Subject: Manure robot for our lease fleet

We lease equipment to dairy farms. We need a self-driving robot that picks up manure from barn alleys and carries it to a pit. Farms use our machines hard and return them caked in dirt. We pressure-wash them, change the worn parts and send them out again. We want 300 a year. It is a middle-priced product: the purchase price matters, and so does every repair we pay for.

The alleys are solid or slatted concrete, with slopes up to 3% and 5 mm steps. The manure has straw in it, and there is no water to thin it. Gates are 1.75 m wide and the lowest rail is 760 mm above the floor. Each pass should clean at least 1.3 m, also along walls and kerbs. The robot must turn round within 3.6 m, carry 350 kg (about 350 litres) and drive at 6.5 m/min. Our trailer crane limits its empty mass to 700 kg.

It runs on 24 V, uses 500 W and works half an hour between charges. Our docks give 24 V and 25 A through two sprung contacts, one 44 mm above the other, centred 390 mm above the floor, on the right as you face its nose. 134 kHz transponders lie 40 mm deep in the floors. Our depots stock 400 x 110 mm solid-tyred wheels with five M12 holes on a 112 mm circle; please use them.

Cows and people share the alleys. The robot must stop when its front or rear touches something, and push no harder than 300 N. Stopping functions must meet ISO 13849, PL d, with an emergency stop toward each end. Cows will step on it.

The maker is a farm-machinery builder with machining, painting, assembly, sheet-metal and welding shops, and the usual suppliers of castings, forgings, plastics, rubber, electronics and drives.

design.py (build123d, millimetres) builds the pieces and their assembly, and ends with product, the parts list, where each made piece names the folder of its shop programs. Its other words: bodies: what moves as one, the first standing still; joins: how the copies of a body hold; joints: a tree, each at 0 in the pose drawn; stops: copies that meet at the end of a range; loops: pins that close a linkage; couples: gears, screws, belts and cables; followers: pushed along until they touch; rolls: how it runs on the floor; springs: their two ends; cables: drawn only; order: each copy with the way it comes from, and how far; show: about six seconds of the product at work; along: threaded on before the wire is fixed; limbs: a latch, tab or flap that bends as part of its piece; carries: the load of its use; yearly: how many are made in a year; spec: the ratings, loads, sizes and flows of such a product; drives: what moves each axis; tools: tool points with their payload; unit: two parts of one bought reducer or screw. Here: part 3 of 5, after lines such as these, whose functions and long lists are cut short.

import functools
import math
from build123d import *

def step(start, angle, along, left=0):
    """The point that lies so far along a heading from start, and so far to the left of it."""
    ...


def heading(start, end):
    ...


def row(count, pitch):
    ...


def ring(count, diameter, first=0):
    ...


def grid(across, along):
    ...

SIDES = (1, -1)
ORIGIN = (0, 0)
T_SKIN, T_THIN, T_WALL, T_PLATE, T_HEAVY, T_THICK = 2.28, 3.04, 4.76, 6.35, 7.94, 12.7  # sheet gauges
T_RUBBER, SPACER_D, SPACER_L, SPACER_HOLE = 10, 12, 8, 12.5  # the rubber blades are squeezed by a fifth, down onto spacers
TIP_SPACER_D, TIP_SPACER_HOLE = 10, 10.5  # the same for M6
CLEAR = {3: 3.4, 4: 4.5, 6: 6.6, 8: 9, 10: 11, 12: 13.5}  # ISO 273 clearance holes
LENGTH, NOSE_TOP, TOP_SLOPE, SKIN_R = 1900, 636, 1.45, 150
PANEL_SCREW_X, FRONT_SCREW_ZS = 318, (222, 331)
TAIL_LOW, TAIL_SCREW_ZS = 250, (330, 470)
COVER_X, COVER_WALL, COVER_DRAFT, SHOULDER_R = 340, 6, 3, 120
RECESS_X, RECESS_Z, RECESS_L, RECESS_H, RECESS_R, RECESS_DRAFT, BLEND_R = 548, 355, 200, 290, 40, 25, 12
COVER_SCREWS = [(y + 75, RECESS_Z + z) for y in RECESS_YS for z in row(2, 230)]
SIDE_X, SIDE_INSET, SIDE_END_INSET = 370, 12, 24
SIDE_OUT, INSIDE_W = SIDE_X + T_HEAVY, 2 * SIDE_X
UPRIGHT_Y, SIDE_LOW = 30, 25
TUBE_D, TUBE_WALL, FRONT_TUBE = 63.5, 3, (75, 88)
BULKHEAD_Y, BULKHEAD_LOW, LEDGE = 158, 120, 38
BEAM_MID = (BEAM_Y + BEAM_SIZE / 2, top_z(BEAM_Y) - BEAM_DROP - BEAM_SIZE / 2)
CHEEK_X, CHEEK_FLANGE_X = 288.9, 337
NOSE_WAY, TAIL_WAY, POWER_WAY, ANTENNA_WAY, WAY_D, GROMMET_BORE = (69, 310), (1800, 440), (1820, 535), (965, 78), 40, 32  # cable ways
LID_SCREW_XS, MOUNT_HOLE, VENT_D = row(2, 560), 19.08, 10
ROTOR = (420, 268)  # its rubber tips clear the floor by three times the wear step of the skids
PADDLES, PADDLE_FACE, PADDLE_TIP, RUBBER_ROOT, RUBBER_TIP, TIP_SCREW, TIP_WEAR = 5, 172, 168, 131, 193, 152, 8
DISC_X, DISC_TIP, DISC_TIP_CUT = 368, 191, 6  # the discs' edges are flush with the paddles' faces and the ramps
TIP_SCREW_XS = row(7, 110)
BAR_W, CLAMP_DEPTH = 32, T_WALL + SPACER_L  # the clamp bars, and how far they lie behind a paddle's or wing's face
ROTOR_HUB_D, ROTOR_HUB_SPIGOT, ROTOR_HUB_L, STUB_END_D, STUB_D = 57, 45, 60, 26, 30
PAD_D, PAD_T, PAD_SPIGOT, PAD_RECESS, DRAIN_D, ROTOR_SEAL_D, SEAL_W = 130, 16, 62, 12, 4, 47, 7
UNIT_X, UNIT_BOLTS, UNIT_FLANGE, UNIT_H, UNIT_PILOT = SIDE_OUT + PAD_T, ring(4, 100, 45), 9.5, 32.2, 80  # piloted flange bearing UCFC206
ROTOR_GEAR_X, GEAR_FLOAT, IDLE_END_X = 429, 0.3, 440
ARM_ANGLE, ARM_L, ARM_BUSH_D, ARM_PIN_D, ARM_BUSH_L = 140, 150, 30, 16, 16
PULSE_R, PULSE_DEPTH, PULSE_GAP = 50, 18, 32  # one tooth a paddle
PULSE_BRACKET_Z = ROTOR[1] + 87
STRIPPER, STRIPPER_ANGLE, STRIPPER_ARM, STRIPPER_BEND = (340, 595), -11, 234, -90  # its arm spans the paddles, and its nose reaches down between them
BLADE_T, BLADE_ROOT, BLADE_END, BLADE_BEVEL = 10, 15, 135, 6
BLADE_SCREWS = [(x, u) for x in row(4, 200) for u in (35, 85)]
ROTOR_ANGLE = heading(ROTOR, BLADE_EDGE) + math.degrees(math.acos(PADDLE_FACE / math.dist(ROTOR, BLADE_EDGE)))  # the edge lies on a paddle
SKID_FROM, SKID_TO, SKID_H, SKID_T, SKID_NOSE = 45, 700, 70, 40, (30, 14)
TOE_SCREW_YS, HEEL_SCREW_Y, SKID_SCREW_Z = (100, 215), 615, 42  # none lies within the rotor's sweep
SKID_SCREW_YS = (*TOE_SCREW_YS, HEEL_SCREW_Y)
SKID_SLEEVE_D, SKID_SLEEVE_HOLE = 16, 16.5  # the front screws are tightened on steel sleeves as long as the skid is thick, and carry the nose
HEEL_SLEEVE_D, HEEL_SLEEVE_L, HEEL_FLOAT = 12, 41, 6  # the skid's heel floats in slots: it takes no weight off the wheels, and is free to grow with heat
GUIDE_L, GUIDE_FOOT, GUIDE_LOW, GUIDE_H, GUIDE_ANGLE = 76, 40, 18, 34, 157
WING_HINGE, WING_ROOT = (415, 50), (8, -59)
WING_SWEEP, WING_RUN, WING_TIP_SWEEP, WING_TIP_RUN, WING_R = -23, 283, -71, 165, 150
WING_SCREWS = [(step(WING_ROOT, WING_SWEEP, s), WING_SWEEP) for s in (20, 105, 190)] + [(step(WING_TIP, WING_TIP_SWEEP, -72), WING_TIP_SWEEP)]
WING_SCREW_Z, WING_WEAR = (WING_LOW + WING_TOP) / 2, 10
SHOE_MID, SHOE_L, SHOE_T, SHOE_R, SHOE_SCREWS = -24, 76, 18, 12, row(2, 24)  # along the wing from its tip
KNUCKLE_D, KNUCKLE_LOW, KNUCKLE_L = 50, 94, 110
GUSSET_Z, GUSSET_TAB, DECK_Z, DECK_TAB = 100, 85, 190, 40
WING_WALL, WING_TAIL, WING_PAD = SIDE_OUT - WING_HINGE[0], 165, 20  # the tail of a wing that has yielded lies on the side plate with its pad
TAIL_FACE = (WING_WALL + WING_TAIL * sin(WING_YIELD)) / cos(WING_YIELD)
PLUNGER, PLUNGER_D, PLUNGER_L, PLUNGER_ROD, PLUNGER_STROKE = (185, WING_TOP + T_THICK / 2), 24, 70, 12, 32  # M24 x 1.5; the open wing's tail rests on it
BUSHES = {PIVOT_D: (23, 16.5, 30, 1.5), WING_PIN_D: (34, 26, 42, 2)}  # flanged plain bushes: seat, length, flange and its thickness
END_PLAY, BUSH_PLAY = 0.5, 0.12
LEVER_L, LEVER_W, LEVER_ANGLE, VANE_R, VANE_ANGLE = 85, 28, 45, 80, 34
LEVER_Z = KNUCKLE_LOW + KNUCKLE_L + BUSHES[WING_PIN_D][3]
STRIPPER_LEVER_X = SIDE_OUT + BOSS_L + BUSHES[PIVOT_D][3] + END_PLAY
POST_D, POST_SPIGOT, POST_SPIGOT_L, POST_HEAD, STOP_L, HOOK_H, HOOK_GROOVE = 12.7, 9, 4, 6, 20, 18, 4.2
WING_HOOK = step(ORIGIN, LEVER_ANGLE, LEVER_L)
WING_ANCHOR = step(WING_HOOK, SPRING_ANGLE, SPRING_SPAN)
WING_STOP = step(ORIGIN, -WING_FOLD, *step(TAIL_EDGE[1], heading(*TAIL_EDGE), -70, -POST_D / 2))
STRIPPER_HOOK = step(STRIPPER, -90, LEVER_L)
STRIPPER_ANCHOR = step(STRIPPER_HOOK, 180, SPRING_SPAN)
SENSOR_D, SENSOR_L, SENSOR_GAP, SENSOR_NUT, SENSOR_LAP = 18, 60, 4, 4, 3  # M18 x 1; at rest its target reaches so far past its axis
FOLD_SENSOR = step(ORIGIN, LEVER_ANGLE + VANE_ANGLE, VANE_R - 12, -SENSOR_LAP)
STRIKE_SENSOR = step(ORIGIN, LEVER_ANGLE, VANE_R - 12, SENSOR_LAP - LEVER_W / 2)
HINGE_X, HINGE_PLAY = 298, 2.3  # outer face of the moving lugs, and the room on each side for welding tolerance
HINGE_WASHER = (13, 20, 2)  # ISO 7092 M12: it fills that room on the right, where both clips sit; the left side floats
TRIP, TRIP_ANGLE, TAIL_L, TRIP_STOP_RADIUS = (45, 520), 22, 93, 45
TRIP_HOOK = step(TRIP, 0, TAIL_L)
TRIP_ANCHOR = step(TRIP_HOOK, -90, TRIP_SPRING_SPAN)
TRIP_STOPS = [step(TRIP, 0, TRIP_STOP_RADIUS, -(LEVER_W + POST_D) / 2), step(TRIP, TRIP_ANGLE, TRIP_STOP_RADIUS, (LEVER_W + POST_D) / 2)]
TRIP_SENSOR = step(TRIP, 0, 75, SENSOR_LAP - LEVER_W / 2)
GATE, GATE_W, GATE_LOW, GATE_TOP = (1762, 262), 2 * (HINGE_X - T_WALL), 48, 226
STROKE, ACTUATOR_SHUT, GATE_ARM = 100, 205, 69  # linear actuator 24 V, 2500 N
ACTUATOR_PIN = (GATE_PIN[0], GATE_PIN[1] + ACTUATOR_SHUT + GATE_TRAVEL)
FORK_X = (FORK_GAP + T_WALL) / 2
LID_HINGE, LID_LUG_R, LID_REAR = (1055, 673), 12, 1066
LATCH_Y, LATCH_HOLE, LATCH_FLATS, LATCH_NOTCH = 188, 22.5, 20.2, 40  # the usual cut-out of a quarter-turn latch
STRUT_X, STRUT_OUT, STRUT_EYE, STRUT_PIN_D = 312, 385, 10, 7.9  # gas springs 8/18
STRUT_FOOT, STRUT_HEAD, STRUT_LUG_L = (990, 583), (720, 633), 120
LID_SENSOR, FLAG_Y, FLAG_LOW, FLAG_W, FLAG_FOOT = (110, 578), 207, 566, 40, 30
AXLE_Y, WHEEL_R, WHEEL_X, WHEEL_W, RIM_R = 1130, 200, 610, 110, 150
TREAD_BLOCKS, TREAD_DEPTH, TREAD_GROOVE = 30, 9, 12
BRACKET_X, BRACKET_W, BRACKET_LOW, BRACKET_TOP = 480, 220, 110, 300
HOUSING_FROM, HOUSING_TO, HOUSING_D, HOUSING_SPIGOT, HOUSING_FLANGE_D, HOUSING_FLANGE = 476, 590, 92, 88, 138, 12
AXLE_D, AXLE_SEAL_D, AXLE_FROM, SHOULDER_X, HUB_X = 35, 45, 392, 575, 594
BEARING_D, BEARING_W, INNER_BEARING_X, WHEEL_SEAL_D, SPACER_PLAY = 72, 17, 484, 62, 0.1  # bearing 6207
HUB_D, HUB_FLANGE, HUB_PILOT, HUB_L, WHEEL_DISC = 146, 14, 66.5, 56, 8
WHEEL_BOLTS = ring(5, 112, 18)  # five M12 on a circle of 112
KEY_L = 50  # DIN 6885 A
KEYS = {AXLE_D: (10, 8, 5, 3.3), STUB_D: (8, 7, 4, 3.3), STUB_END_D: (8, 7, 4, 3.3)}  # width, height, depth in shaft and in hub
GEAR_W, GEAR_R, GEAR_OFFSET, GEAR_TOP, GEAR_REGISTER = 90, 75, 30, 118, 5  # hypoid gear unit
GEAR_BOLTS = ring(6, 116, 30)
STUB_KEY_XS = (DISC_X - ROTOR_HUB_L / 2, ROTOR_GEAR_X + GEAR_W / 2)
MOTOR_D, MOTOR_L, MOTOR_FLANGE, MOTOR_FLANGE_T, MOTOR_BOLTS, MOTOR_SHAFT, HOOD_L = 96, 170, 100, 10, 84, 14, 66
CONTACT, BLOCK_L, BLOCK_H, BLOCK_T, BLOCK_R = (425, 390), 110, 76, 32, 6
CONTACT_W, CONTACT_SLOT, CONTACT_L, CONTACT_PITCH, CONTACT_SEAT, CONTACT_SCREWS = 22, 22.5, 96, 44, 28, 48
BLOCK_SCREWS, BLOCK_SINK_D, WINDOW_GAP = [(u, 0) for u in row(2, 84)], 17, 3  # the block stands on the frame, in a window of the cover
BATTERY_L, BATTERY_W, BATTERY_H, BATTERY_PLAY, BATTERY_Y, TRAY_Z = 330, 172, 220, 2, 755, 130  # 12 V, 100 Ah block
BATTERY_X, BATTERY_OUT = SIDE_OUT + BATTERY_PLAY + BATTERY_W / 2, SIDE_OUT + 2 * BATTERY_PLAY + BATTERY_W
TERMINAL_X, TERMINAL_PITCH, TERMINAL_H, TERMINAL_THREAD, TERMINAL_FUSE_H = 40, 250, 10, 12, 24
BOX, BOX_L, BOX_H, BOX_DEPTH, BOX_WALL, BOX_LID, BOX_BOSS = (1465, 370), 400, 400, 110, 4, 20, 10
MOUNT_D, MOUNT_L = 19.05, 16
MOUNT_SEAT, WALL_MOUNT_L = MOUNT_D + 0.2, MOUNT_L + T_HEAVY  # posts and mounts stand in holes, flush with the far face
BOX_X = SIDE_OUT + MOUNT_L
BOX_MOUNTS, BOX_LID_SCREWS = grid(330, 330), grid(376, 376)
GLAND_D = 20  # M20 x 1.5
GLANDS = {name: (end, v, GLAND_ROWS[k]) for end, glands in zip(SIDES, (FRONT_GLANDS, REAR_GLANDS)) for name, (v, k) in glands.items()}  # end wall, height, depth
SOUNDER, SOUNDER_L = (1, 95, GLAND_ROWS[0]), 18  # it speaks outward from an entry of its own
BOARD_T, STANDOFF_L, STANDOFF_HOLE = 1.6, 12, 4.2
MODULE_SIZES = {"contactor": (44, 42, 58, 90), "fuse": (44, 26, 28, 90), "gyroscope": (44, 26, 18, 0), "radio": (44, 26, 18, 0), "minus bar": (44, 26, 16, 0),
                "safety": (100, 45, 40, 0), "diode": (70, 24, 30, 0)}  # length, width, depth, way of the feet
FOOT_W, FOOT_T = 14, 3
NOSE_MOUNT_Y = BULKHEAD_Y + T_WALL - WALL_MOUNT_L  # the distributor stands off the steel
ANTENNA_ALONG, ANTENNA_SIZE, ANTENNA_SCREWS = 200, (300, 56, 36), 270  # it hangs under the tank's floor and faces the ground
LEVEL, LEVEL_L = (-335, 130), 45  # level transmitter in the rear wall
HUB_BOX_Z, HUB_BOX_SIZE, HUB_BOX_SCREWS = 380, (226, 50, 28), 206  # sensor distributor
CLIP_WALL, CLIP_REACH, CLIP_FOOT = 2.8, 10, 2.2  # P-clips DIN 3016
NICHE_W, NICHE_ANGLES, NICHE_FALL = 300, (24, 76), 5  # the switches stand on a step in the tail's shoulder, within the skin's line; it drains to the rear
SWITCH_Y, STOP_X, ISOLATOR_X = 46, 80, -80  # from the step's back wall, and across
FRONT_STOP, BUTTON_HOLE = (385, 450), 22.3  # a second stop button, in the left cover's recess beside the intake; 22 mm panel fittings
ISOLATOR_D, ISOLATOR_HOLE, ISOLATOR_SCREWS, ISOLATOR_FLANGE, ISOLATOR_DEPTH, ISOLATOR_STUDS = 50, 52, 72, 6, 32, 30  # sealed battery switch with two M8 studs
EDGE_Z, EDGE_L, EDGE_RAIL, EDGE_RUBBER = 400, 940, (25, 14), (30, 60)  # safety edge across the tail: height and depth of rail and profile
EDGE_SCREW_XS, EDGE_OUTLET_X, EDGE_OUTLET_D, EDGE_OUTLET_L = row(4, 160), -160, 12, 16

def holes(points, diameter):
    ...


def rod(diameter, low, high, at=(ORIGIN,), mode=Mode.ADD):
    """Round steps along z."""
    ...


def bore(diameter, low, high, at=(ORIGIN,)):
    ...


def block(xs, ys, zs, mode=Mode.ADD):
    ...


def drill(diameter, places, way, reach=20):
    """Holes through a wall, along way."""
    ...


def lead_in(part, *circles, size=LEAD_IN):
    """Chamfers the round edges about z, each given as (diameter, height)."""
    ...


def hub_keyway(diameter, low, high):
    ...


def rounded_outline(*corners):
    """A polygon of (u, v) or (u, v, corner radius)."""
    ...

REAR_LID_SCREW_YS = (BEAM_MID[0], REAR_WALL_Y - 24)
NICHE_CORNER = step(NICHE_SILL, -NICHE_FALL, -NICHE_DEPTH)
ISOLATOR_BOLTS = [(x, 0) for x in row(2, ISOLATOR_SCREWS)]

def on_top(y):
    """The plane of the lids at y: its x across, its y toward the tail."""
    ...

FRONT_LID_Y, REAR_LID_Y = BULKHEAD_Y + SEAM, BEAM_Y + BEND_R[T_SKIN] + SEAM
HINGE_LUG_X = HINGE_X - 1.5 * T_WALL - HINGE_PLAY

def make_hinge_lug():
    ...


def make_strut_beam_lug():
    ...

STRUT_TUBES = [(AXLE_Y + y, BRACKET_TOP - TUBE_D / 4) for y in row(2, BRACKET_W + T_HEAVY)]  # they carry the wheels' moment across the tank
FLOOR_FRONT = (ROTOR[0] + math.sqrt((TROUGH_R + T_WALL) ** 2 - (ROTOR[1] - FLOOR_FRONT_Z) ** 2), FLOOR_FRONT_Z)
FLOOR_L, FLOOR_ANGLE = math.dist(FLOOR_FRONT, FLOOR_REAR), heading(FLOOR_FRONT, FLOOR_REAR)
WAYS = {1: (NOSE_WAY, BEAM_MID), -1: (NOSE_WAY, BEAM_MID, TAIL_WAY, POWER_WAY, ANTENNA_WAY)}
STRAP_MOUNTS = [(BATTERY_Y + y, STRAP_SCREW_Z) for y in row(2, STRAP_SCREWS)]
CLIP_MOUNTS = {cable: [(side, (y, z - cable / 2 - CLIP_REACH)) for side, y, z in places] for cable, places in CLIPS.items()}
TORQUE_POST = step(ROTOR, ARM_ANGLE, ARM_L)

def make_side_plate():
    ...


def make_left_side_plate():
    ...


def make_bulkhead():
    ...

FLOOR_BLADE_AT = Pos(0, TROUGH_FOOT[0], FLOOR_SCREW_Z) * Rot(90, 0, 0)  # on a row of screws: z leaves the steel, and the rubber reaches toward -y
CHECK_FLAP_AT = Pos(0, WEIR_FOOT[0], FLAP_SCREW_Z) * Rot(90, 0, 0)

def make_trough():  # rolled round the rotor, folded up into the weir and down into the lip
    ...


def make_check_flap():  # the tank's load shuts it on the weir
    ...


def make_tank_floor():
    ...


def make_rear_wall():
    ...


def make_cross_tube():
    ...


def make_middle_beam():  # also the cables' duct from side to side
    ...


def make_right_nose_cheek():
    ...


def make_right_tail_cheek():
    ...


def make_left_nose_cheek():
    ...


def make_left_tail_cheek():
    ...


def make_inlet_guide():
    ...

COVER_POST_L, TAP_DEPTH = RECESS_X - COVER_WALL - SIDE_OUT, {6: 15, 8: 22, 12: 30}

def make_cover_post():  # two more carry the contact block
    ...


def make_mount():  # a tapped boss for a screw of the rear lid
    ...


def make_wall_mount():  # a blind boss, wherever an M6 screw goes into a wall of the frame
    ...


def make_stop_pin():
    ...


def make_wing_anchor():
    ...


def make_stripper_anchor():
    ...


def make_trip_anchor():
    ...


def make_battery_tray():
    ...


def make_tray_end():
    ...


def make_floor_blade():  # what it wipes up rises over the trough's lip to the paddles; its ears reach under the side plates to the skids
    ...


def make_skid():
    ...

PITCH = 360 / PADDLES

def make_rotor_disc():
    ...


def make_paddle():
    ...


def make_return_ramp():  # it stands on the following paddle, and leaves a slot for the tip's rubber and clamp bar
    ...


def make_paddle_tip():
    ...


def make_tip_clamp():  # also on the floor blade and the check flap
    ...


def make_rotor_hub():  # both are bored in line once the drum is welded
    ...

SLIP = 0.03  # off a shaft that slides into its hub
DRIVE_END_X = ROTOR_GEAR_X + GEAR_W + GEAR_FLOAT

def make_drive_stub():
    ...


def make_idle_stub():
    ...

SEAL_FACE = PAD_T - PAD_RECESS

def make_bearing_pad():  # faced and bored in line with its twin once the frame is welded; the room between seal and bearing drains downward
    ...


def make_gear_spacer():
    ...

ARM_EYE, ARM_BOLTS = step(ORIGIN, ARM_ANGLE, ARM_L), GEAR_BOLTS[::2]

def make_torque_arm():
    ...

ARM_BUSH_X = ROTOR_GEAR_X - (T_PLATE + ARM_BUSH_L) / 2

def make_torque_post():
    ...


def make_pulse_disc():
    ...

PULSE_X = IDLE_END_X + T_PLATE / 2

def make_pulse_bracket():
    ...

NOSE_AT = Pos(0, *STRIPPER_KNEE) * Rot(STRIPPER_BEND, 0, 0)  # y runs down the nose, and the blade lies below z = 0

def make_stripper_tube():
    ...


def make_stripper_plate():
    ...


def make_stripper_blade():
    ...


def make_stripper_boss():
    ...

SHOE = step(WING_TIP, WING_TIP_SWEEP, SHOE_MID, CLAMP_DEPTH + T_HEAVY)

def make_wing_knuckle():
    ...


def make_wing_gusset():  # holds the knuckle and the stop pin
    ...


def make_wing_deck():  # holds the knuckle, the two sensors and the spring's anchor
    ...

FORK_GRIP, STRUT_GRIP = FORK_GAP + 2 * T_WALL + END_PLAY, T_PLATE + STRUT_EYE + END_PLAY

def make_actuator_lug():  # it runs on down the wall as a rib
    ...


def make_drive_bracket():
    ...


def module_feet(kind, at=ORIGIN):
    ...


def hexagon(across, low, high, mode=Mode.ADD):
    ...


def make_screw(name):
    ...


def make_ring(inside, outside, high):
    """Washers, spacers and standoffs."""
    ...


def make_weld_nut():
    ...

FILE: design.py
@functools.cache
def make_circlip(inside, outside, thickness, gap):
    with BuildPart() as clip:
        rod(outside, 0, thickness)
        bore(inside, 0, thickness)
        block(row(2, gap), (0, -outside), (0, thickness), Mode.SUBTRACT)
    return clip.part


@functools.cache
def make_key(diameter):
    width, height, _, _ = KEYS[diameter]
    with BuildPart() as key:
        with BuildSketch():
            SlotOverall(KEY_L, width)
        extrude(amount=height)
    return key.part


@functools.cache
def make_flanged_bush(pin):
    seat, length, flange, thickness = BUSHES[pin]
    with BuildPart() as bush:
        rod(seat, thickness - length, 0)
        rod(flange, 0, thickness)
        bore(pin + BUSH_PLAY, -length, thickness)
        lead_in(bush, (seat, thickness - length), (pin + BUSH_PLAY, thickness))
    return bush.part


@functools.cache
def make_shaft_seal(shaft, outside):
    r, edge, w = shaft / 2, outside / 2, SEAL_W
    with BuildPart() as seal:
        with BuildSketch(Plane.XZ):
            Polygon((edge, 0), (edge, w), (edge - 2.4, w), (edge - 2.4, 2), (r + 2.2, 2), (r + 2.4, w - 0.4), (r + 1.5, w - 0.4), (r, 5), (r + 1.2, 1.6), (r, 0.7), (r, 0.3), (r + 1.5, 0), align=None)
        revolve(axis=Axis.Z)
    return seal.part


@functools.cache
def make_grommet(panel):
    with BuildPart() as grommet:
        rod(WAY_D, -panel / 2, panel / 2)
        for s in SIDES:
            rod(WAY_D + 4, s * panel / 2, s * (panel / 2 + 2))
        bore(GROMMET_BORE, -panel, panel)
    return grommet.part


def make_arm_bush():
    collar = (ARM_BUSH_L - T_PLATE) / 2
    with BuildPart() as bush:
        rod(ARM_BUSH_D, 0, ARM_BUSH_L)
        for low in (0, collar + T_PLATE):
            rod(ARM_BUSH_D + 4, low, low + collar)
        bore(ARM_PIN_D, 0, ARM_BUSH_L)
    return bush.part


@functools.cache
def make_p_clip(cable):
    """Its foot stands on z = 0 with the screw at the origin, and the cable runs along x above that in y."""
    reach, radius = cable / 2 + CLIP_REACH, cable / 2 + CLIP_WALL
    with BuildPart() as clip:
        with BuildSketch():
            Circle(7.5)
            Rectangle(15, reach, align=(Align.CENTER, Align.MIN))
            holes([ORIGIN], 6.4)
        extrude(amount=CLIP_FOOT)
        with Locations((0, reach, radius + 0.01)):
            Cylinder(radius, 17.4, rotation=(0, 90, 0))
        drill(cable, [(0, reach, radius)], (1, 0, 0))
    return clip.part


UNIT_D, UNIT_SPIGOT, UNIT_MID, UNIT_SEAT, UNIT_RIM, UNIT_BALLS = 125, 8, 10, 62, 39.7, 48
GRUB_L = 5
GRUBS = [Plane((*step(ORIGIN, angle, (STUB_D - SLIP) / 2 + GRUB_L), UNIT_H - 5), z_dir=(*step(ORIGIN, angle, 1), 0)) for angle in (100, 220)]


@functools.cache
def make_grub_screw():
    with BuildPart() as screw:
        rod(6, -GRUB_L, 0)
        lead_in(screw, (6, -GRUB_L))
        hexagon(3, -2, 0, Mode.SUBTRACT)
    return screw.part

@functools.cache
def make_bearing_unit_housing():
    with BuildPart() as housing:
        rod(UNIT_D, 0, UNIT_FLANGE)
        rod(UNIT_PILOT - 0.04, -UNIT_SPIGOT, 0)
        lead_in(housing, (UNIT_PILOT - 0.04, -UNIT_SPIGOT))
        bore(12, 0, UNIT_FLANGE, UNIT_BOLTS)
        with Locations((0, 0, UNIT_FLANGE)):
            Cone(39.5, 36.8, 13.5, align=(Align.CENTER, Align.CENTER, Align.MIN))
        with Locations(Pos(0, -42, 17) * Rot(90, 0, 0)):
            Cylinder(3.5, 12)  # grease nipple
        with Locations((0, 0, UNIT_MID)):
            Sphere(UNIT_SEAT / 2 + 0.05, mode=Mode.SUBTRACT)
        bore(UNIT_SEAT + 2, -UNIT_SPIGOT, -2)
    return housing.part


@functools.cache
def make_bearing_unit_outer_ring():
    with BuildPart() as part:
        with Locations((0, 0, UNIT_MID)):
            Sphere(UNIT_SEAT / 2)
        rod(2 * UNIT_SEAT, UNIT_MID - 9.5, UNIT_MID + 9.5, mode=Mode.INTERSECT)
        bore(UNIT_RIM + 0.1, 0, UNIT_H)
        bore(UNIT_BALLS + 0.1, UNIT_MID - 4.05, UNIT_MID + 4.05)  # raceway
    return part.part


@functools.cache
def make_bearing_unit_inner_ring():
    with BuildPart() as part:
        rod(UNIT_RIM, UNIT_MID - 15.9, UNIT_H)
        rod(UNIT_BALLS, UNIT_MID - 4, UNIT_MID + 4)  # balls and cage
        bore(STUB_D, -UNIT_SPIGOT, UNIT_H)
        for grub in GRUBS:
            drill(6, [grub.origin], grub.z_dir, 8)
    return part.part


@functools.cache
def make_ball_bearing_outer_ring():
    with BuildPart() as part:
        rod(BEARING_D, 0, BEARING_W)
        bore(62, 0, BEARING_W)
        rod(62, 1, BEARING_W - 1)  # balls and cage between the two seals
        bore(46.1, 0, BEARING_W)
        lead_in(part, (BEARING_D, 0), (BEARING_D, BEARING_W), size=1)
    return part.part


@functools.cache
def make_ball_bearing_inner_ring():
    with BuildPart() as part:
        rod(46, 0, BEARING_W)
        bore(AXLE_D, 0, BEARING_W)
        lead_in(part, (AXLE_D, 0), (AXLE_D, BEARING_W), size=1)
    return part.part


GEAR_SLEEVE_D, PINION_D, GEAR_THREAD, INPUT_BEARING_D, INPUT_BEARING_DEPTH = 55, 30, 18, 47, 24
MOTOR_SEAT = Plane((GEAR_OFFSET, GEAR_TOP, -GEAR_W / 2), x_dir=(1, 0, 0), z_dir=(0, 1, 0))
MOTOR_SCREWS = grid(MOTOR_BOLTS, MOTOR_BOLTS)


@functools.cache
def make_gear_case():
    """Its flange face is z = 0, and the motor stands on it along y."""
    with BuildPart() as case:
        rod(2 * GEAR_R, -GEAR_W, 0)
        fillet(case.edges().group_by(Axis.Z)[0], 8)
        block((GEAR_OFFSET - 34, GEAR_OFFSET + 34), (0, GEAR_TOP - 12), (8 - GEAR_W, -8))
        with BuildSketch(MOTOR_SEAT):
            RectangleRounded(MOTOR_FLANGE, MOTOR_FLANGE, 8)
            holes(MOTOR_SCREWS, 6)
        extrude(amount=-12)
        bore(2 * GEAR_R - 18, 12 - GEAR_W, -22)
        bore(GEAR_SLEEVE_D + 0.1, -GEAR_W, 0)
        bore(HOUSING_SPIGOT, -GEAR_REGISTER, 0)
        bore(10, -GEAR_THREAD, 0, GEAR_BOLTS)
        with BuildSketch(MOTOR_SEAT):
            Circle(PINION_D / 2 + 0.05)
        extrude(amount=40 - GEAR_TOP, mode=Mode.SUBTRACT)
        drill(INPUT_BEARING_D + 0.1, [MOTOR_SEAT.from_local_coords((0, 0, -INPUT_BEARING_DEPTH))], MOTOR_SEAT.z_dir, 6.05)
    return case.part


@functools.cache
def make_gear_output(shaft):
    """The hollow shaft with its crown wheel."""
    with BuildPart() as sleeve:
        rod(GEAR_SLEEVE_D, -GEAR_W, -GEAR_REGISTER)
        rod(2 * GEAR_R - 24, -33.5, -22.2)
        rod(GEAR_SLEEVE_D + 5, 12.2 - GEAR_W, -60)
        bore(shaft, -GEAR_W, 0)
        hub_keyway(shaft, -GEAR_W, 0)
    return sleeve.part


@functools.cache
def make_gear_input():
    """The input shaft with its pinion, in the motor's coordinates."""
    with BuildPart() as shaft:
        rod(PINION_D, -52, -1)
        rod(22, -88, -52)
        rod(INPUT_BEARING_D, -INPUT_BEARING_DEPTH - 6, 6 - INPUT_BEARING_DEPTH)  # its bearing
        bore(MOTOR_SHAFT + 0.02, -34, 0)
        block((0, MOTOR_SHAFT / 2 + 2.3), row(2, 5), (-34, 0), Mode.SUBTRACT)
    return shaft.part


OUTLET_H_MOTOR, OUTLET_PITCH = 14, 40


def cable_outlets(top, xs):
    rod(18, top, top + OUTLET_H_MOTOR, [(x, 0) for x in xs])


@functools.cache
def make_motor_case(braked):
    with BuildPart() as case:
        with BuildSketch():
            RectangleRounded(MOTOR_FLANGE, MOTOR_FLANGE, 8)
            holes(MOTOR_SCREWS, CLEAR[6])
        extrude(amount=MOTOR_FLANGE_T)
        rod(MOTOR_D, 0, MOTOR_L)
        bore(72, 20, MOTOR_L - 18)  # inside the magnets
        bore(MOTOR_SHAFT + 3.1, 0, MOTOR_L - (0 if braked else 6))
        if not braked:
            cable_outlets(MOTOR_L, [0])
    return case.part


@functools.cache
def make_motor_armature(braked):
    with BuildPart() as armature:
        rod(MOTOR_SHAFT, -30, 0)
        block((0, MOTOR_SHAFT / 2 + 2), row(2, 4.96), (-27, -5))  # its key
        rod(MOTOR_SHAFT + 3, 0, MOTOR_L - 8)
        rod(26, 20.2, MOTOR_L - 18.2)
        rod(70.5, 34, 112)  # laminations and winding
        rod(40, 120, 146)  # commutator
        if braked:
            rod(10, 0, MOTOR_L + 46)
    return armature.part


@functools.cache
def make_brake_magnet():
    with BuildPart() as magnet:
        rod(76, MOTOR_L + 5.7, MOTOR_L + 32)
        rod(7, MOTOR_L, MOTOR_L + 10, ring(3, 66))
        bore(19, MOTOR_L, MOTOR_L + 32)
    return magnet.part


@functools.cache
def make_brake_disc():
    with BuildPart() as disc:
        rod(57, MOTOR_L + 0.1, MOTOR_L + 5.6)
        rod(18, MOTOR_L + 0.1, MOTOR_L + 14)
        bore(10, MOTOR_L, MOTOR_L + 14)
    return disc.part


@functools.cache
def make_encoder_reader():
    with BuildPart() as reader:
        rod(52, MOTOR_L + 32, MOTOR_L + 54)
        bore(33, MOTOR_L + 32, MOTOR_L + 48)
    return reader.part


@functools.cache
def make_motor_hood():
    with BuildPart() as hood:
        rod(MOTOR_D, MOTOR_L, MOTOR_L + HOOD_L)
        fillet(hood.edges().group_by(Axis.Z)[-1], 8)
        bore(MOTOR_D - 8, MOTOR_L, MOTOR_L + HOOD_L - 6)
        cable_outlets(MOTOR_L + HOOD_L, row(2, OUTLET_PITCH))
        block((MOTOR_D / 2 - 3, MOTOR_D / 2 + 20), row(2, 10), (MOTOR_L + 14, MOTOR_L + 22))  # the brake's hand release
        block((MOTOR_D / 2 + 12, MOTOR_D / 2 + 20), row(2, 10), (MOTOR_L + 14, MOTOR_L + HOOD_L))
    return hood.part


@functools.cache
def make_tyre():
    with BuildPart() as tyre:
        rod(2 * WHEEL_R, -WHEEL_W / 2, WHEEL_W / 2)
        fillet(tyre.edges().filter_by(GeomType.CIRCLE), 14)
        bore(2 * RIM_R, -WHEEL_W, WHEEL_W)
        for s in SIDES:
            with Locations((0, 0, s * WHEEL_W * 0.3)):
                with PolarLocations(WHEEL_R, TREAD_BLOCKS, s * 90 / TREAD_BLOCKS):
                    Box(2 * TREAD_DEPTH, TREAD_GROOVE, WHEEL_W / 2, mode=Mode.SUBTRACT)
    return tyre.part


@functools.cache
def make_rim():
    face = HUB_X + HUB_FLANGE - WHEEL_X
    with BuildPart() as rim:
        rod(2 * RIM_R, -WHEEL_W / 2, WHEEL_W / 2)
        bore(2 * RIM_R - 20, -WHEEL_W, WHEEL_W)
        rod(2 * RIM_R - 10, face, face + WHEEL_DISC)
        bore(HUB_PILOT + 0.1, face, face + WHEEL_DISC)
        bore(CLEAR[12], face, face + WHEEL_DISC, WHEEL_BOLTS)
    return rim.part


ACTUATOR_OFFSET, ACTUATOR_ROD, ACTUATOR_HOLE = 38, 20, 10.2


def make_actuator_housing():
    with BuildPart() as housing:
        with BuildSketch(Plane.XY.offset(14)):
            with Locations((-ACTUATOR_OFFSET / 2, 0)):
                SlotCenterToCenter(ACTUATOR_OFFSET, 44)
        extrude(amount=30)
        block(row(2, ACTUATOR_ROD), row(2, ACTUATOR_ROD), (0, 14))
        Cylinder(ACTUATOR_ROD / 2, ACTUATOR_ROD, rotation=(90, 0, 0))
        drill(ACTUATOR_HOLE, [(0, 0, 0)], (0, 1, 0))
        rod(34, 44, 102, [(-ACTUATOR_OFFSET, 0)])  # motor
        rod(33, 44, ACTUATOR_SHUT - 17)
        rod(36, ACTUATOR_SHUT - 31, ACTUATOR_SHUT - 17)  # end cap with the wiper
        bore(ACTUATOR_ROD + 0.3, 44, ACTUATOR_SHUT)
    return housing.part


def make_actuator_rod():
    with BuildPart() as part:
        rod(ACTUATOR_ROD, 44, ACTUATOR_SHUT + 10)
        lead_in(part, (ACTUATOR_ROD, ACTUATOR_SHUT + 10), size=2)
        drill(ACTUATOR_HOLE, [(0, 0, ACTUATOR_SHUT)], (0, 1, 0))
    return part.part


STRUT_GUIDE = 200


def strut_eye(z, way):
    with Locations((0, 0, z)):
        Cylinder(8, STRUT_EYE, rotation=(0, 90, 0))
    block(row(2, STRUT_EYE), row(2, 12), (z, z + way * 20))
    drill(8.1, [(0, 0, z)], (1, 0, 0))


@functools.cache
def make_gas_spring_tube():
    with BuildPart() as tube:
        rod(18, 20, STRUT_GUIDE + 12)
        bore(14.2, 24, STRUT_GUIDE)
        bore(8.2, STRUT_GUIDE, STRUT_GUIDE + 12)
        strut_eye(0, 1)
    return tube.part


@functools.cache
def make_gas_spring_rod():
    with BuildPart() as part:
        rod(8, STRUT_GUIDE, STRUT_OUT - 20)
        rod(14, STRUT_GUIDE - 10, STRUT_GUIDE)  # piston
        strut_eye(STRUT_OUT, -1)
    return part.part


PLUNGER_OUT, PLUNGER_GUIDE = TAIL_FACE - WING_WALL, 15


@functools.cache
def make_plunger_body():
    with BuildPart() as body:
        rod(PLUNGER_D, -PLUNGER_L, 0)
        lead_in(body, (PLUNGER_D, 0), (PLUNGER_D, -PLUNGER_L), size=1)
        bore(PLUNGER_ROD + 0.2, -PLUNGER_GUIDE, 0)
        bore(16.2, -PLUNGER_GUIDE - PLUNGER_STROKE - 6, -PLUNGER_GUIDE)
        hexagon(10, -PLUNGER_L, 6 - PLUNGER_L, Mode.SUBTRACT)
    return body.part


@functools.cache
def make_plunger_rod():
    with BuildPart() as part:
        rod(PLUNGER_ROD, -PLUNGER_GUIDE, PLUNGER_OUT)
        fillet(part.edges().group_by(Axis.Z)[-1], 4)
        rod(16, -PLUNGER_GUIDE - 6, -PLUNGER_GUIDE)  # piston
    return part.part


LATCH_HEAD, LATCH_L, LATCH_CAM = 2, 18, 45


def make_latch_housing():
    with BuildPart() as housing:
        with BuildSketch():
            Circle(11)
            Rectangle(20, 20, mode=Mode.INTERSECT)
        extrude(amount=-LATCH_L)
        rod(28, 0, LATCH_HEAD)
        lead_in(housing, (28, LATCH_HEAD), size=1.5)
        bore(14.1, -LATCH_L, LATCH_HEAD)
        bore(17.1, -4, LATCH_HEAD)
    return housing.part


def make_latch_insert():
    with BuildPart() as insert:
        rod(17, -3.95, LATCH_HEAD)
        rod(14, -LATCH_L - 0.05, 0)
        hexagon(8, -6, LATCH_HEAD, Mode.SUBTRACT)
        block(row(2, 8), row(2, 8), (-LATCH_L - 4, -LATCH_L))
    return insert.part


def make_latch_cam():
    grip, low = T_SKIN + T_WALL + 0.05, -LATCH_L - 0.05
    with BuildPart() as cam:
        with BuildSketch(Plane.XZ):
            Polygon((-10, low), (17, low), (24, -grip), (LATCH_CAM, -grip), (LATCH_CAM, -grip - 4), (26.5, -grip - 4), (19.5, low - 4), (-10, low - 4), align=None)
        extrude(amount=9.5, both=True)
        block(row(2, 8), row(2, 8), (low - 4, low), Mode.SUBTRACT)
    return cam.part


@functools.cache
def make_sensor():
    """Its face is z = 0, and its cable leaves at the top."""
    with BuildPart() as sensor:
        rod(SENSOR_D, 0, SENSOR_L - 8)
        rod(12, 0, SENSOR_L)
    return sensor.part


def make_level_transmitter():
    """Its diaphragm is z = 0, flush with the inside of the wall."""
    with BuildPart() as transmitter:
        rod(SENSOR_D, 0, T_WALL)
        hexagon(24, T_WALL, T_WALL + 8)
        rod(22, T_WALL, LEVEL_L - 6)
        rod(12, T_WALL, LEVEL_L)
    return transmitter.part


TERMINALS, TERMINAL_Z = [(TERMINAL_X, y) for y in row(2, TERMINAL_PITCH)], BATTERY_H + TERMINAL_H  # M8: minus, plus


@functools.cache
def make_battery():
    with BuildPart() as battery:
        block(row(2, BATTERY_W), row(2, BATTERY_L), (0, BATTERY_H))
        fillet(battery.edges().filter_by(Axis.Z), 8)
        rod(20, BATTERY_H, TERMINAL_Z, TERMINALS)
        bore(8, TERMINAL_Z - TERMINAL_THREAD, TERMINAL_Z, TERMINALS[1:])
    return battery.part


@functools.cache
def make_terminal_fuse():
    with BuildPart() as fuse:
        block(row(2, 22), row(2, 22), (0, TERMINAL_FUSE_H - 8))
        fillet(fuse.edges().filter_by(Axis.Z), 3)
        rod(16, 0, TERMINAL_FUSE_H)
        rod(8, 2 - TERMINAL_THREAD, 0)
    return fuse.part


def box_shell(depth, room):
    with BuildPart() as shell:
        with BuildSketch():
            RectangleRounded(BOX_L, BOX_H, 12)
        extrude(amount=depth)
        with BuildSketch(Plane.XY.offset(room[0])):
            Rectangle(BOX_L - 2 * BOX_WALL, BOX_H - 2 * BOX_WALL)
            with Locations(*BOX_LID_SCREWS):
                RectangleRounded(20, 20, 6, mode=Mode.SUBTRACT)
        extrude(amount=room[1] - room[0], mode=Mode.SUBTRACT)
    return shell.part


def make_control_box():
    with BuildPart() as box:
        add(box_shell(BOX_DEPTH, (BOX_WALL, BOX_DEPTH)))
        rod(18, 0, BOX_BOSS, BOX_MOUNTS)
        bore(CLEAR[6], 0, BOX_BOSS, BOX_MOUNTS)
        bore(4, BOX_DEPTH - 14, BOX_DEPTH, BOX_LID_SCREWS)
        drill(GLAND_D, [(end * BOX_L / 2, v, w) for end, v, w in (*GLANDS.values(), SOUNDER)], (1, 0, 0), 6)
    return box.part


def make_control_box_lid():
    with BuildPart() as lid:
        add(box_shell(BOX_LID, (0, BOX_LID - BOX_WALL)))
        bore(CLEAR[4], 0, BOX_LID, BOX_LID_SCREWS)
    return lid.part


GLAND_H = 27


@functools.cache
def make_gland():
    with BuildPart() as gland:
        rod(GLAND_D, -8, 0)
        rod(24, 0, GLAND_H)
        fillet(gland.edges().group_by(Axis.Z)[-1], 5)
        hexagon(25, 0, 6)
        hexagon(25, 8, 17)
        bore(12, -8, GLAND_H)
    return gland.part


def make_sounder():
    with BuildPart() as sounder:
        rod(GLAND_D, -8, 0)
        rod(GLAND_D - 3, -SOUNDER_L, 0)
        rod(26, 0, 14)
        fillet(sounder.edges().group_by(Axis.Z)[-1], 2)
        bore(5, 8, 14)
    return sounder.part


STUD_PITCH, STUD_H = 22, 8


@functools.cache
def make_module(kind):
    """A unit on two feet; those that carry the battery's current have two terminal studs on top."""
    length, width, depth, way = MODULE_SIZES[kind]
    with BuildPart() as module:
        with BuildSketch():
            RectangleRounded(length, width, 4, rotation=way)
        extrude(amount=depth)
        with BuildSketch():
            SlotCenterToCenter(length + FOOT_W, FOOT_W, rotation=way)
            holes(module_feet(kind), CLEAR[4])
        extrude(amount=FOOT_T)
        if kind in ("contactor", "fuse", "minus bar", "diode"):
            rod(14, depth, depth + STUD_H, [step(ORIGIN, way, along) for along in row(2, STUD_PITCH)])
    return module.part


def potted_unit(size, screws):
    with BuildPart() as unit:
        with BuildSketch():
            RectangleRounded(*size[:2], 8)
            holes([(x, 0) for x in row(2, screws)], CLEAR[6])
        extrude(amount=size[2])
        fillet(unit.faces().sort_by(Axis.Z)[-1].outer_wire().edges(), 3)
    return unit.part


def make_antenna():
    return potted_unit(ANTENNA_SIZE, ANTENNA_SCREWS)


SOCKET_XS, SOCKET_H = row(10, 18), 16


def make_distributor():
    with BuildPart() as unit:
        add(potted_unit(HUB_BOX_SIZE, HUB_BOX_SCREWS))
        rod(14, HUB_BOX_SIZE[2], HUB_BOX_SIZE[2] + SOCKET_H, [(x, 0) for x in SOCKET_XS])  # keyed M12 plugs in their sockets, and a cap on the spare one
    return unit.part


FITTING_DEPTH = 47


@functools.cache
def make_stop_button_body():
    with BuildPart() as body:
        rod(29.5, 0, 11)
        rod(22, -13, 0)
    return body.part


@functools.cache
def make_stop_button_contacts():  # in their sealed housing
    with BuildPart() as contacts:
        block(row(2, 30), row(2, 38), (-FITTING_DEPTH, -13))
        fillet(contacts.edges().filter_by(Axis.Z), 3)
    return contacts.part


@functools.cache
def make_stop_button_head():
    with BuildPart() as head:
        rod(40, 20, 39)
        fillet(head.edges().group_by(Axis.Z)[-1], 9)
        rod(18, 11, 20)
    return head.part


ISOLATOR_NECK, ISOLATOR_STUD_L, LEAD_DEPTH = 16, 22, 44
ISOLATOR_POLES = [(0, y) for y in row(2, ISOLATOR_STUDS)]  # battery, load
ISOLATOR_LEADS = {"battery": -ISOLATOR_STUDS / 2 - 5, "charge": -ISOLATOR_STUDS / 2 + 5, "load": ISOLATOR_STUDS / 2}  # they leave toward -x


def make_isolator_body():
    """Its flange lies on z = 0, with a gasket."""
    with BuildPart() as body:
        with BuildSketch():
            RectangleRounded(ISOLATOR_SCREWS + 18, ISOLATOR_D + 12, 12)
            holes(ISOLATOR_BOLTS, CLEAR[6])
        extrude(amount=ISOLATOR_FLANGE)
        rod(36, 0, ISOLATOR_NECK)
        rod(ISOLATOR_D, -ISOLATOR_DEPTH, 0)
        block(row(2, 40), row(2, 3), (-ISOLATOR_DEPTH - ISOLATOR_STUD_L, 0))  # a barrier between the lugs
    return body.part


def make_isolator_knob():
    with BuildPart() as knob:
        rod(32, ISOLATOR_NECK, ISOLATOR_NECK + 7)
        with BuildSketch(Plane.XY.offset(ISOLATOR_NECK + 7)):
            SlotOverall(56, 12)
        extrude(amount=16)
    return knob.part


@functools.cache
def make_isolator_contact():
    with BuildPart() as contact:
        rod(8, -ISOLATOR_DEPTH - ISOLATOR_STUD_L, -ISOLATOR_DEPTH)
        rod(16, 2 - LEAD_DEPTH, -ISOLATOR_DEPTH)
        hexagon(13, -LEAD_DEPTH - 8, -LEAD_DEPTH - 2)  # the nut over the lugs
    return contact.part


def make_isolator_cover():
    """It seals on the body, and has a gland for each stud's leads."""
    across, top, bottom, wall = ISOLATOR_D + 12, 8 - ISOLATOR_DEPTH, -ISOLATOR_DEPTH - ISOLATOR_STUD_L - 8, 3
    with BuildPart() as cover:
        block(row(2, across), row(2, across), (bottom, top))
        fillet(cover.edges().filter_by(Axis.Z), wall)
        with Locations(*[(-across / 2, y, -LEAD_DEPTH) for _, y in ISOLATOR_POLES]):
            Cylinder(12, 32, rotation=(0, 90, 0))
        block(row(2, across - 2 * wall), row(2, across - 2 * wall), (bottom + wall, -ISOLATOR_DEPTH), Mode.SUBTRACT)
        bore(ISOLATOR_D, -ISOLATOR_DEPTH, top)
        drill(8, [(-across / 2, y, -LEAD_DEPTH) for y in ISOLATOR_LEADS.values()], (1, 0, 0))
    return cover.part


EDGE_THREAD = 11


def make_edge_rail():
    """Its back is z = 0, and the cable leaves through it."""
    with BuildPart() as rail:
        block(row(2, EDGE_L), row(2, EDGE_RAIL[0]), (0, EDGE_RAIL[1]))
        rod(EDGE_OUTLET_D, -EDGE_OUTLET_L, 0, [(EDGE_OUTLET_X, 0)])
        bore(6, 0, EDGE_THREAD, [(x, 0) for x in EDGE_SCREW_XS])
    return rail.part


def make_edge_profile():
    (height, depth), wall = EDGE_RUBBER, 3
    with BuildPart() as profile:
        with BuildSketch(Plane.YZ):
            add(rounded_outline((-height / 2, EDGE_RAIL[1], 2), (height / 2, EDGE_RAIL[1], 2), (height / 2, depth, 14), (-height / 2, depth, 14)))
        extrude(amount=EDGE_L / 2, both=True)
        with BuildSketch(Plane.YZ):
            with Locations((0, (EDGE_RAIL[1] + depth) / 2)):
                SlotOverall(depth - EDGE_RAIL[1] - 2 * wall, height - 2 * wall, rotation=90)
        extrude(amount=EDGE_L / 2 - wall, both=True, mode=Mode.SUBTRACT)
    return profile.part


# ---------------------------------------------------------------- places

UP, DOWN, FRONT, BACK, RIGHT, LEFT = (0, 0, 1), (0, 0, -1), (0, -1, 0), (0, 1, 0), (1, 0, 0), (-1, 0, 0)


def flank(side, x, at=ORIGIN, turn=0):
    """On that side, x from the middle: z points outward and y up."""
    return Plane((side * x, *at), x_dir=(0, side, 0), z_dir=(side, 0, 0)).location * Rot(0, 0, turn)


def facing(point, way):
    return Plane(point, z_dir=way).location


def fore(x, y, z):
    """On a cross wall: z points to the nose and y up."""
    return Pos(x, y, z) * Rot(90, 0, 0)


def aft(x, y, z):
    return Pos(x, y, z) * Rot(-90, 0, 0)


def over(side):
    return Rot(0, 0 if side > 0 else 180, 0)


def about(side):
    return Rot(0, 0, 0 if side > 0 else 180)


def wing_flat(side, z):
    return Pos(side * WING_HINGE[0], WING_HINGE[1], z) * over(side)


def wing_post(side, at, z, turn=0):
    return Pos(side * (WING_HINGE[0] + at[0]), WING_HINGE[1] + at[1], z) * Rot(0, 0, turn if side > 0 else 180 - turn)


def wheel_drive(side, x=0):
    return flank(side, x, (AXLE_Y, WHEEL_R))


def on_key(diameter, middle):
    return Plane((diameter / 2 - KEYS[diameter][2], 0, middle), x_dir=UP, z_dir=RIGHT).location


def on_paddle(k, face):
    return ROTOR_AT * Rot(0, 0, k * PITCH) * Plane((face, 0, 0), x_dir=DOWN, z_dir=RIGHT).location


def between(ends):
    """A spring from post to post."""
    way = (ends[1] - ends[0]).normalized()
    return facing(ends[0] + way * POST_D / 2, way)


ROTOR_AT = flank(1, 0, ROTOR, ROTOR_ANGLE)
STRIPPER_AT = Pos(0, *STRIPPER) * Rot(STRIPPER_ANGLE, 0, 0)
BLADE_AT = STRIPPER_AT * NOSE_AT
RUBBER_SEATS = [*[on_paddle(k, PADDLE_FACE) * Pos(Y=-TIP_SCREW) for k in range(PADDLES)], FLOOR_BLADE_AT, CHECK_FLAP_AT]
FLOOR_AT = Pos(0, *FLOOR_FRONT) * Rot(FLOOR_ANGLE, 0, 0)
ANTENNA_AT = FLOOR_AT * Pos(0, ANTENNA_ALONG, -WALL_MOUNT_L) * Rot(180, 0, 0)
ROTOR_GEAR_AT = flank(1, -ROTOR_GEAR_X, ROTOR)
GEARS = [wheel_drive(1, BRACKET_X), wheel_drive(-1, BRACKET_X), ROTOR_GEAR_AT]
MOTORS = [gear * MOTOR_SEAT.location for gear in GEARS]
ACTUATOR_AT = Plane((0, *ACTUATOR_PIN), x_dir=BACK, z_dir=DOWN).location
STRUT_MID, STRUT_PIN_X = STRUT_X + STRUT_GRIP / 2, STRUT_X - T_PLATE / 2
STRUT_AT = [Pos(s * STRUT_MID, *STRUT_HEAD) * Rot(heading(STRUT_HEAD, STRUT_FOOT) - 90, 0, 0) for s in SIDES]  # rod down
LID_AT = on_top(FRONT_LID_Y).location
LATCH_AT = LID_AT * Pos(0, LATCH_Y - FRONT_LID_Y, 0)
BOX_AT = flank(-1, BOX_X, BOX)
PLATE_TOP, BOARD_Z = BOX_BOSS + T_WALL, BOX_BOSS + STANDOFF_L
*GLAND_AT, SOUNDER_AT = [BOX_AT * facing((end * BOX_L / 2, v, w), (end, 0, 0)) for end, v, w in (*GLANDS.values(), SOUNDER)]
BATTERY_AT = [about(s) * Pos(BATTERY_X, s * BATTERY_Y, TRAY_Z + T_THIN) for s in SIDES]
FUSE_AT = [at * Pos(*TERMINALS[1], TERMINAL_Z) for at in BATTERY_AT]
CONTACT_AT = flank(1, SIDE_OUT + COVER_POST_L, CONTACT)
CONTACT_TOP = CONTACT_SEAT + T_PLATE
CONTACT_HOLES = [CONTACT_AT * Pos(*at) for at in grid(CONTACT_SCREWS, CONTACT_PITCH)]
CLIP_AT = {cable: [flank(side, BOX_X, at) for side, at in places] for cable, places in CLIP_MOUNTS.items()}
CLIP_SEATS = [at for places in CLIP_AT.values() for at in places]
NICHE_AT = Pos(0, *NICHE_CORNER) * Rot(-NICHE_FALL, 0, 0)
ISOLATOR_AT = NICHE_AT * Pos(ISOLATOR_X, SWITCH_Y)
STOP_BUTTONS, STOP_WALLS = [NICHE_AT * Pos(STOP_X, SWITCH_Y), flank(-1, RECESS_X, FRONT_STOP)], (T_SKIN, COVER_WALL)
EDGE_AT = aft(0, LENGTH, EDGE_Z)
LEVER_AT = [wing_post(s, ORIGIN, LEVER_Z, LEVER_ANGLE) for s in SIDES] + [flank(s, STRIPPER_LEVER_X, STRIPPER, -90) for s in SIDES]
HOOK_Z, HOOK_X = LEVER_Z + T_PLATE + HOOK_H, STRIPPER_LEVER_X + T_PLATE + HOOK_H
LEVER_SPRINGS = [[wing_post(s, at, HOOK_Z).position for at in (WING_ANCHOR, WING_HOOK)] for s in SIDES] + [[Vector(s * HOOK_X, *at) for at in (STRIPPER_ANCHOR, STRIPPER_HOOK)] for s in SIDES]
TRIP_SPRINGS = [[Vector(s * (HINGE_X + HOOK_H), *at) for at in (TRIP_ANCHOR, TRIP_HOOK)] for s in SIDES]
SHAFTS = (TRIP, GATE, LID_HINGE)
HINGE_WASHERS = [(CHEEK_X, TRIP), (CHEEK_X, GATE), (HINGE_LUG_X + T_WALL / 2, LID_HINGE), (HINGE_LUG_X - T_WALL / 2 - HINGE_WASHER[2], LID_HINGE)]
FOLD_SENSORS, STRIKE_SENSORS = [[(wing_post(s, at, LEVER_Z - SENSOR_GAP) * Rot(180, 0, 0), LEVER_Z - SENSOR_GAP - DECK_Z) for s in SIDES] for at in (FOLD_SENSOR, STRIKE_SENSOR)]
SENSORS = [  # its face, and how far behind that its nut seats: both wings' folding, rotor
    *FOLD_SENSORS,
    (Pos(PULSE_X, ROTOR[0], ROTOR[1] + PULSE_R + SENSOR_GAP), PULSE_BRACKET_Z + T_WALL - ROTOR[1] - PULSE_R - SENSOR_GAP),
]
SAFETY_SENSORS = [  # both wings' yielding, trip bar, lid
    *STRIKE_SENSORS,
    (facing((HINGE_X - T_WALL - SENSOR_GAP, *TRIP_SENSOR), LEFT), HINGE_X - SENSOR_GAP - CHEEK_X),
    (fore(LID_SENSOR[0], FLAG_Y - SENSOR_GAP, LID_SENSOR[1]), FLAG_Y - SENSOR_GAP - BULKHEAD_Y),
]
END_SCREWS = [wheel_drive(s, HUB_X + HUB_L) for s in SIDES] + [flank(-1, DRIVE_END_X, ROTOR)]
WING_SCREW_AT = [wing_flat(s, WING_SCREW_Z) * facing((*point, 0), (*step(ORIGIN, angle - 90, 1), 0)) for s in SIDES for point, angle in WING_SCREWS]
SHOES = [wing_post(s, SHOE, 0, WING_TIP_SWEEP) * about(s) for s in SIDES]
SHOE_SCREW_AT = [at * Pos(along, SHOE_T, WING_SCREW_Z) * Rot(-90, 0, 0) for at in SHOES for along in SHOE_SCREWS]

SKID_SCREWS = [flank(s, SIDE_OUT + (HEEL_SLEEVE_L if y == HEEL_SCREW_Y else SKID_T), (y, SKID_SCREW_Z)) for s in SIDES for y in SKID_SCREW_YS]

if __name__ == "__main__":
    screw, spacer, large_washer = make_screw, make_ring(8.4, SPACER_D, SPACER_L), make_ring(8.4, 24, 2)
    assembly = Compound(children=[
        # frame and tank
        Pos(X=SIDE_X + T_HEAVY / 2) * make_side_plate(),  # Side plate-1
        Pos(X=-SIDE_X - T_HEAVY / 2) * make_left_side_plate(),  # Left side plate-1
        make_bulkhead(),  # Bulkhead-1
        make_trough(),  # Trough-1
        FLOOR_AT * make_tank_floor(),  # Tank floor-1
        make_rear_wall(),  # Rear wall-1
        *[flank(1, 0, at) * make_cross_tube() for at in (FRONT_TUBE, *STRUT_TUBES)],  # Cross tube
        Pos(0, *BEAM_MID) * make_middle_beam(),  # Middle beam-1
        make_right_nose_cheek(),  # Right nose cheek-1
        make_left_nose_cheek(),  # Left nose cheek-1
        make_right_tail_cheek(),  # Right tail cheek-1
        make_left_tail_cheek(),  # Left tail cheek-1
        *[Pos(0, 0, GUIDE_LOW + GUIDE_H / 2) * over(s) * Pos(SIDE_X, UPRIGHT_Y, 0) * make_inlet_guide() for s in SIDES],  # Inlet guide
        *[wheel_drive(s) * make_drive_bracket() for s in SIDES],  # Drive bracket
        *[flank(s, SIDE_OUT, ROTOR) * make_bearing_pad() for s in SIDES],  # Bearing pad
        *[flank(s, SIDE_OUT, STRIPPER) * make_stripper_boss() for s in SIDES],  # Stripper boss
        *[flank(s, SIDE_OUT, STRIPPER_ANCHOR) * make_stripper_anchor() for s in SIDES],  # Stripper anchor
        *[flank(s, SIDE_OUT, at) * make_cover_post() for s in SIDES for at in COVER_SCREWS],  # Cover post
        *[CONTACT_AT * Pos(*at, -COVER_POST_L) * make_cover_post() for at in BLOCK_SCREWS],  # Cover post
        *[on_top(y).location * Pos(x, 0, -T_SKIN - ledge - MOUNT_L) * make_mount() for y, ledge in zip(REAR_LID_SCREW_YS, (0, T_WALL)) for x in LID_SCREW_XS],  # Mount
        *[flank(s, BOX_X, at) * make_wall_mount() for s in SIDES for at in STRAP_MOUNTS],  # Wall mount
        *[BOX_AT * Pos(*at) * make_wall_mount() for at in BOX_MOUNTS],  # Wall mount
        *[fore(x, NOSE_MOUNT_Y, HUB_BOX_Z) * make_wall_mount() for x in row(2, HUB_BOX_SCREWS)],  # Wall mount
        *[ANTENNA_AT * Pos(X=x) * make_wall_mount() for x in row(2, ANTENNA_SCREWS)],  # Wall mount
        *[at * make_wall_mount() for at in CLIP_SEATS],  # Wall mount
        *[aft(s * PANEL_SCREW_X, T_SKIN + T_WALL, z) * make_weld_nut() for s in SIDES for z in FRONT_SCREW_ZS],  # Weld nut
        *[fore(s * PANEL_SCREW_X, LENGTH - T_SKIN - T_WALL, z) * make_weld_nut() for s in SIDES for z in TAIL_SCREW_ZS],  # Weld nut
        *[Pos(0, BATTERY_Y, TRAY_Z) * about(s) * make_battery_tray() for s in SIDES],  # Battery tray
        *[Pos(0, BATTERY_Y + y, TRAY_Z) * about(s) * make_tray_end() for s in SIDES for y in row(2, BATTERY_L + 2 * BATTERY_PLAY + T_THIN)],  # Tray end
        *[wing_post(s, ORIGIN, KNUCKLE_LOW) * make_wing_knuckle() for s in SIDES],  # Wing knuckle
        *[wing_flat(s, GUSSET_Z + T_PLATE / 2) * make_wing_gusset() for s in SIDES],  # Wing gusset
        *[wing_flat(s, DECK_Z + T_PLATE / 2) * make_wing_deck() for s in SIDES],  # Wing deck
        *[wing_post(s, WING_ANCHOR, DECK_Z + T_PLATE) * make_wing_anchor() for s in SIDES],  # Wing anchor
        *[wing_post(s, WING_STOP, GUSSET_Z) * Rot(180, 0, 0) * make_stop_pin() for s in SIDES],  # Stop pin
        *[flank(s, CHEEK_X, at) * make_stop_pin() for s in SIDES for at in TRIP_STOPS],  # Stop pin
        *[flank(s, CHEEK_X, TRIP_ANCHOR) * make_trip_anchor() for s in SIDES],  # Trip anchor
        *[Pos(s * HINGE_LUG_X, 0, 0) * make_hinge_lug() for s in SIDES],  # Hinge lug
        *[Pos(s * STRUT_X, 0, 0) * make_strut_beam_lug() for s in SIDES],  # Strut beam lug
        *[Pos(s * FORK_X, 0, 0) * make_actuator_lug() for s in SIDES],  # Actuator lug
        flank(-1, SIDE_OUT, TORQUE_POST) * make_torque_post(),  # Torque post-1
        Pos(0, ROTOR[0], PULSE_BRACKET_Z) * make_pulse_bracket(),  # Pulse bracket-1
        *[flank(s, SIDE_X + T_HEAVY / 2, at) * make_grommet(T_HEAVY) for s in SIDES for at in WAYS[s]],  # Grommet
        *[flank(s, CHEEK_X - T_WALL / 2, at) * make_grommet(T_WALL) for s in SIDES for at in WAYS[s] if at in (NOSE_WAY, TAIL_WAY, POWER_WAY)],  # Cheek grommet
        # floor blade and skids
        FLOOR_BLADE_AT * Pos(Z=-T_WALL - T_RUBBER) * make_floor_blade(),  # Floor blade-1
        *[Pos(s * (SIDE_OUT + SKID_T / 2), 0, 0) * make_skid() for s in SIDES],  # Skid
        *[flank(s, SIDE_OUT, (y, SKID_SCREW_Z)) * make_ring(8.4, SKID_SLEEVE_D, SKID_T) for s in SIDES for y in TOE_SCREW_YS],  # Skid sleeve
        *[flank(s, SIDE_OUT, (HEEL_SCREW_Y, SKID_SCREW_Z)) * make_ring(8.4, HEEL_SLEEVE_D, HEEL_SLEEVE_L) for s in SIDES],  # Heel sleeve
        *[at * large_washer for at in SKID_SCREWS],  # Skid washer
        *[at * Pos(Z=2) * screw("Skid screw") for at in SKID_SCREWS],  # Skid screw
        # rotor
        *[ROTOR_AT * Pos(0, 0, s * (DISC_X - T_PLATE / 2)) * make_rotor_disc() for s in SIDES],  # Rotor disc
        *[flank(s, DISC_X, ROTOR) * make_rotor_hub() for s in SIDES],  # Rotor hub
        *[on_paddle(k, PADDLE_FACE - T_WALL) * make_paddle() for k in range(PADDLES)],  # Paddle
        *[ROTOR_AT * Rot(0, 0, (k + 1) * PITCH) * make_return_ramp() for k in range(PADDLES)],  # Return ramp
        *[at * Pos(Z=-T_WALL - T_RUBBER) * make_paddle_tip() for at in RUBBER_SEATS[:PADDLES]],  # Paddle tip
        CHECK_FLAP_AT * Pos(Z=-T_WALL - T_RUBBER) * make_check_flap(),  # Check flap-1
        *[at * Pos(x, 0, -CLAMP_DEPTH) * make_ring(6.4, TIP_SPACER_D, SPACER_L) for at in RUBBER_SEATS for x in TIP_SCREW_XS],  # Tip spacer
        *[at * Pos(Z=-CLAMP_DEPTH - T_HEAVY) * make_tip_clamp() for at in RUBBER_SEATS],  # Tip clamp
        *[at * Pos(X=x) * screw("Paddle screw") for at in RUBBER_SEATS for x in TIP_SCREW_XS],  # Paddle screw
        flank(1, DISC_X, ROTOR) * make_idle_stub(),  # Idle stub-1
        flank(-1, DISC_X, ROTOR) * make_drive_stub(),  # Drive stub-1
        *[flank(s, 0, ROTOR) * on_key(STUB_END_D, STUB_KEY_XS[0]) * make_key(STUB_D) for s in SIDES],  # Rotor key
        flank(-1, 0, ROTOR) * on_key(STUB_D, STUB_KEY_XS[1]) * make_key(STUB_D),  # Rotor key-3
        *[flank(s, SIDE_OUT + SEAL_FACE, ROTOR) * Rot(180, 0, 0) * make_shaft_seal(STUB_D, ROTOR_SEAL_D) for s in SIDES],  # Rotor seal
        *[flank(s, UNIT_X, ROTOR) * make_bearing_unit_housing() for s in SIDES],  # Bearing unit housing
        *[flank(s, UNIT_X, ROTOR) * make_bearing_unit_outer_ring() for s in SIDES],  # Bearing unit outer ring
        *[flank(s, UNIT_X, ROTOR) * make_bearing_unit_inner_ring() for s in SIDES],  # Bearing unit inner ring
        *[flank(s, UNIT_X, ROTOR) * grub.location * make_grub_screw() for s in SIDES for grub in GRUBS],  # Grub screw
        *[flank(s, UNIT_X + UNIT_FLANGE, ROTOR) * Pos(*at) * screw("Bearing screw") for s in SIDES for at in UNIT_BOLTS],  # Bearing screw
        flank(1, IDLE_END_X, ROTOR) * make_pulse_disc(),  # Pulse disc-1
        flank(-1, UNIT_X + UNIT_H, ROTOR) * make_gear_spacer(),  # Gear spacer-1
        ROTOR_GEAR_AT * make_gear_case(),  # Rotor gear case-1
        ROTOR_GEAR_AT * Rot(0, 0, 180) * make_gear_output(STUB_D),  # Rotor gear output-1
        MOTORS[2] * make_gear_input(),  # Rotor gear input-1
        MOTORS[2] * make_motor_case(False),  # Rotor motor case-1
        MOTORS[2] * make_motor_armature(False),  # Rotor motor armature-1
        ROTOR_GEAR_AT * make_torque_arm(),  # Torque arm-1
        *[ROTOR_GEAR_AT * Pos(*at, T_PLATE) * screw("Torque arm screw") for at in ARM_BOLTS],  # Torque arm screw
        flank(-1, ARM_BUSH_X, TORQUE_POST) * make_arm_bush(),  # Torque arm bush-1
        # stripper
        STRIPPER_AT * make_stripper_tube(),  # Stripper tube-1
        STRIPPER_AT * make_stripper_plate(),  # Stripper plate-1
        BLADE_AT * Pos(0, 0, -BLADE_T) * make_stripper_blade(),  # Stripper blade-1
        *[BLADE_AT * facing((*at, -BLADE_T), DOWN) * screw("Stripper blade screw") for at in BLADE_SCREWS],  # Stripper blade screw
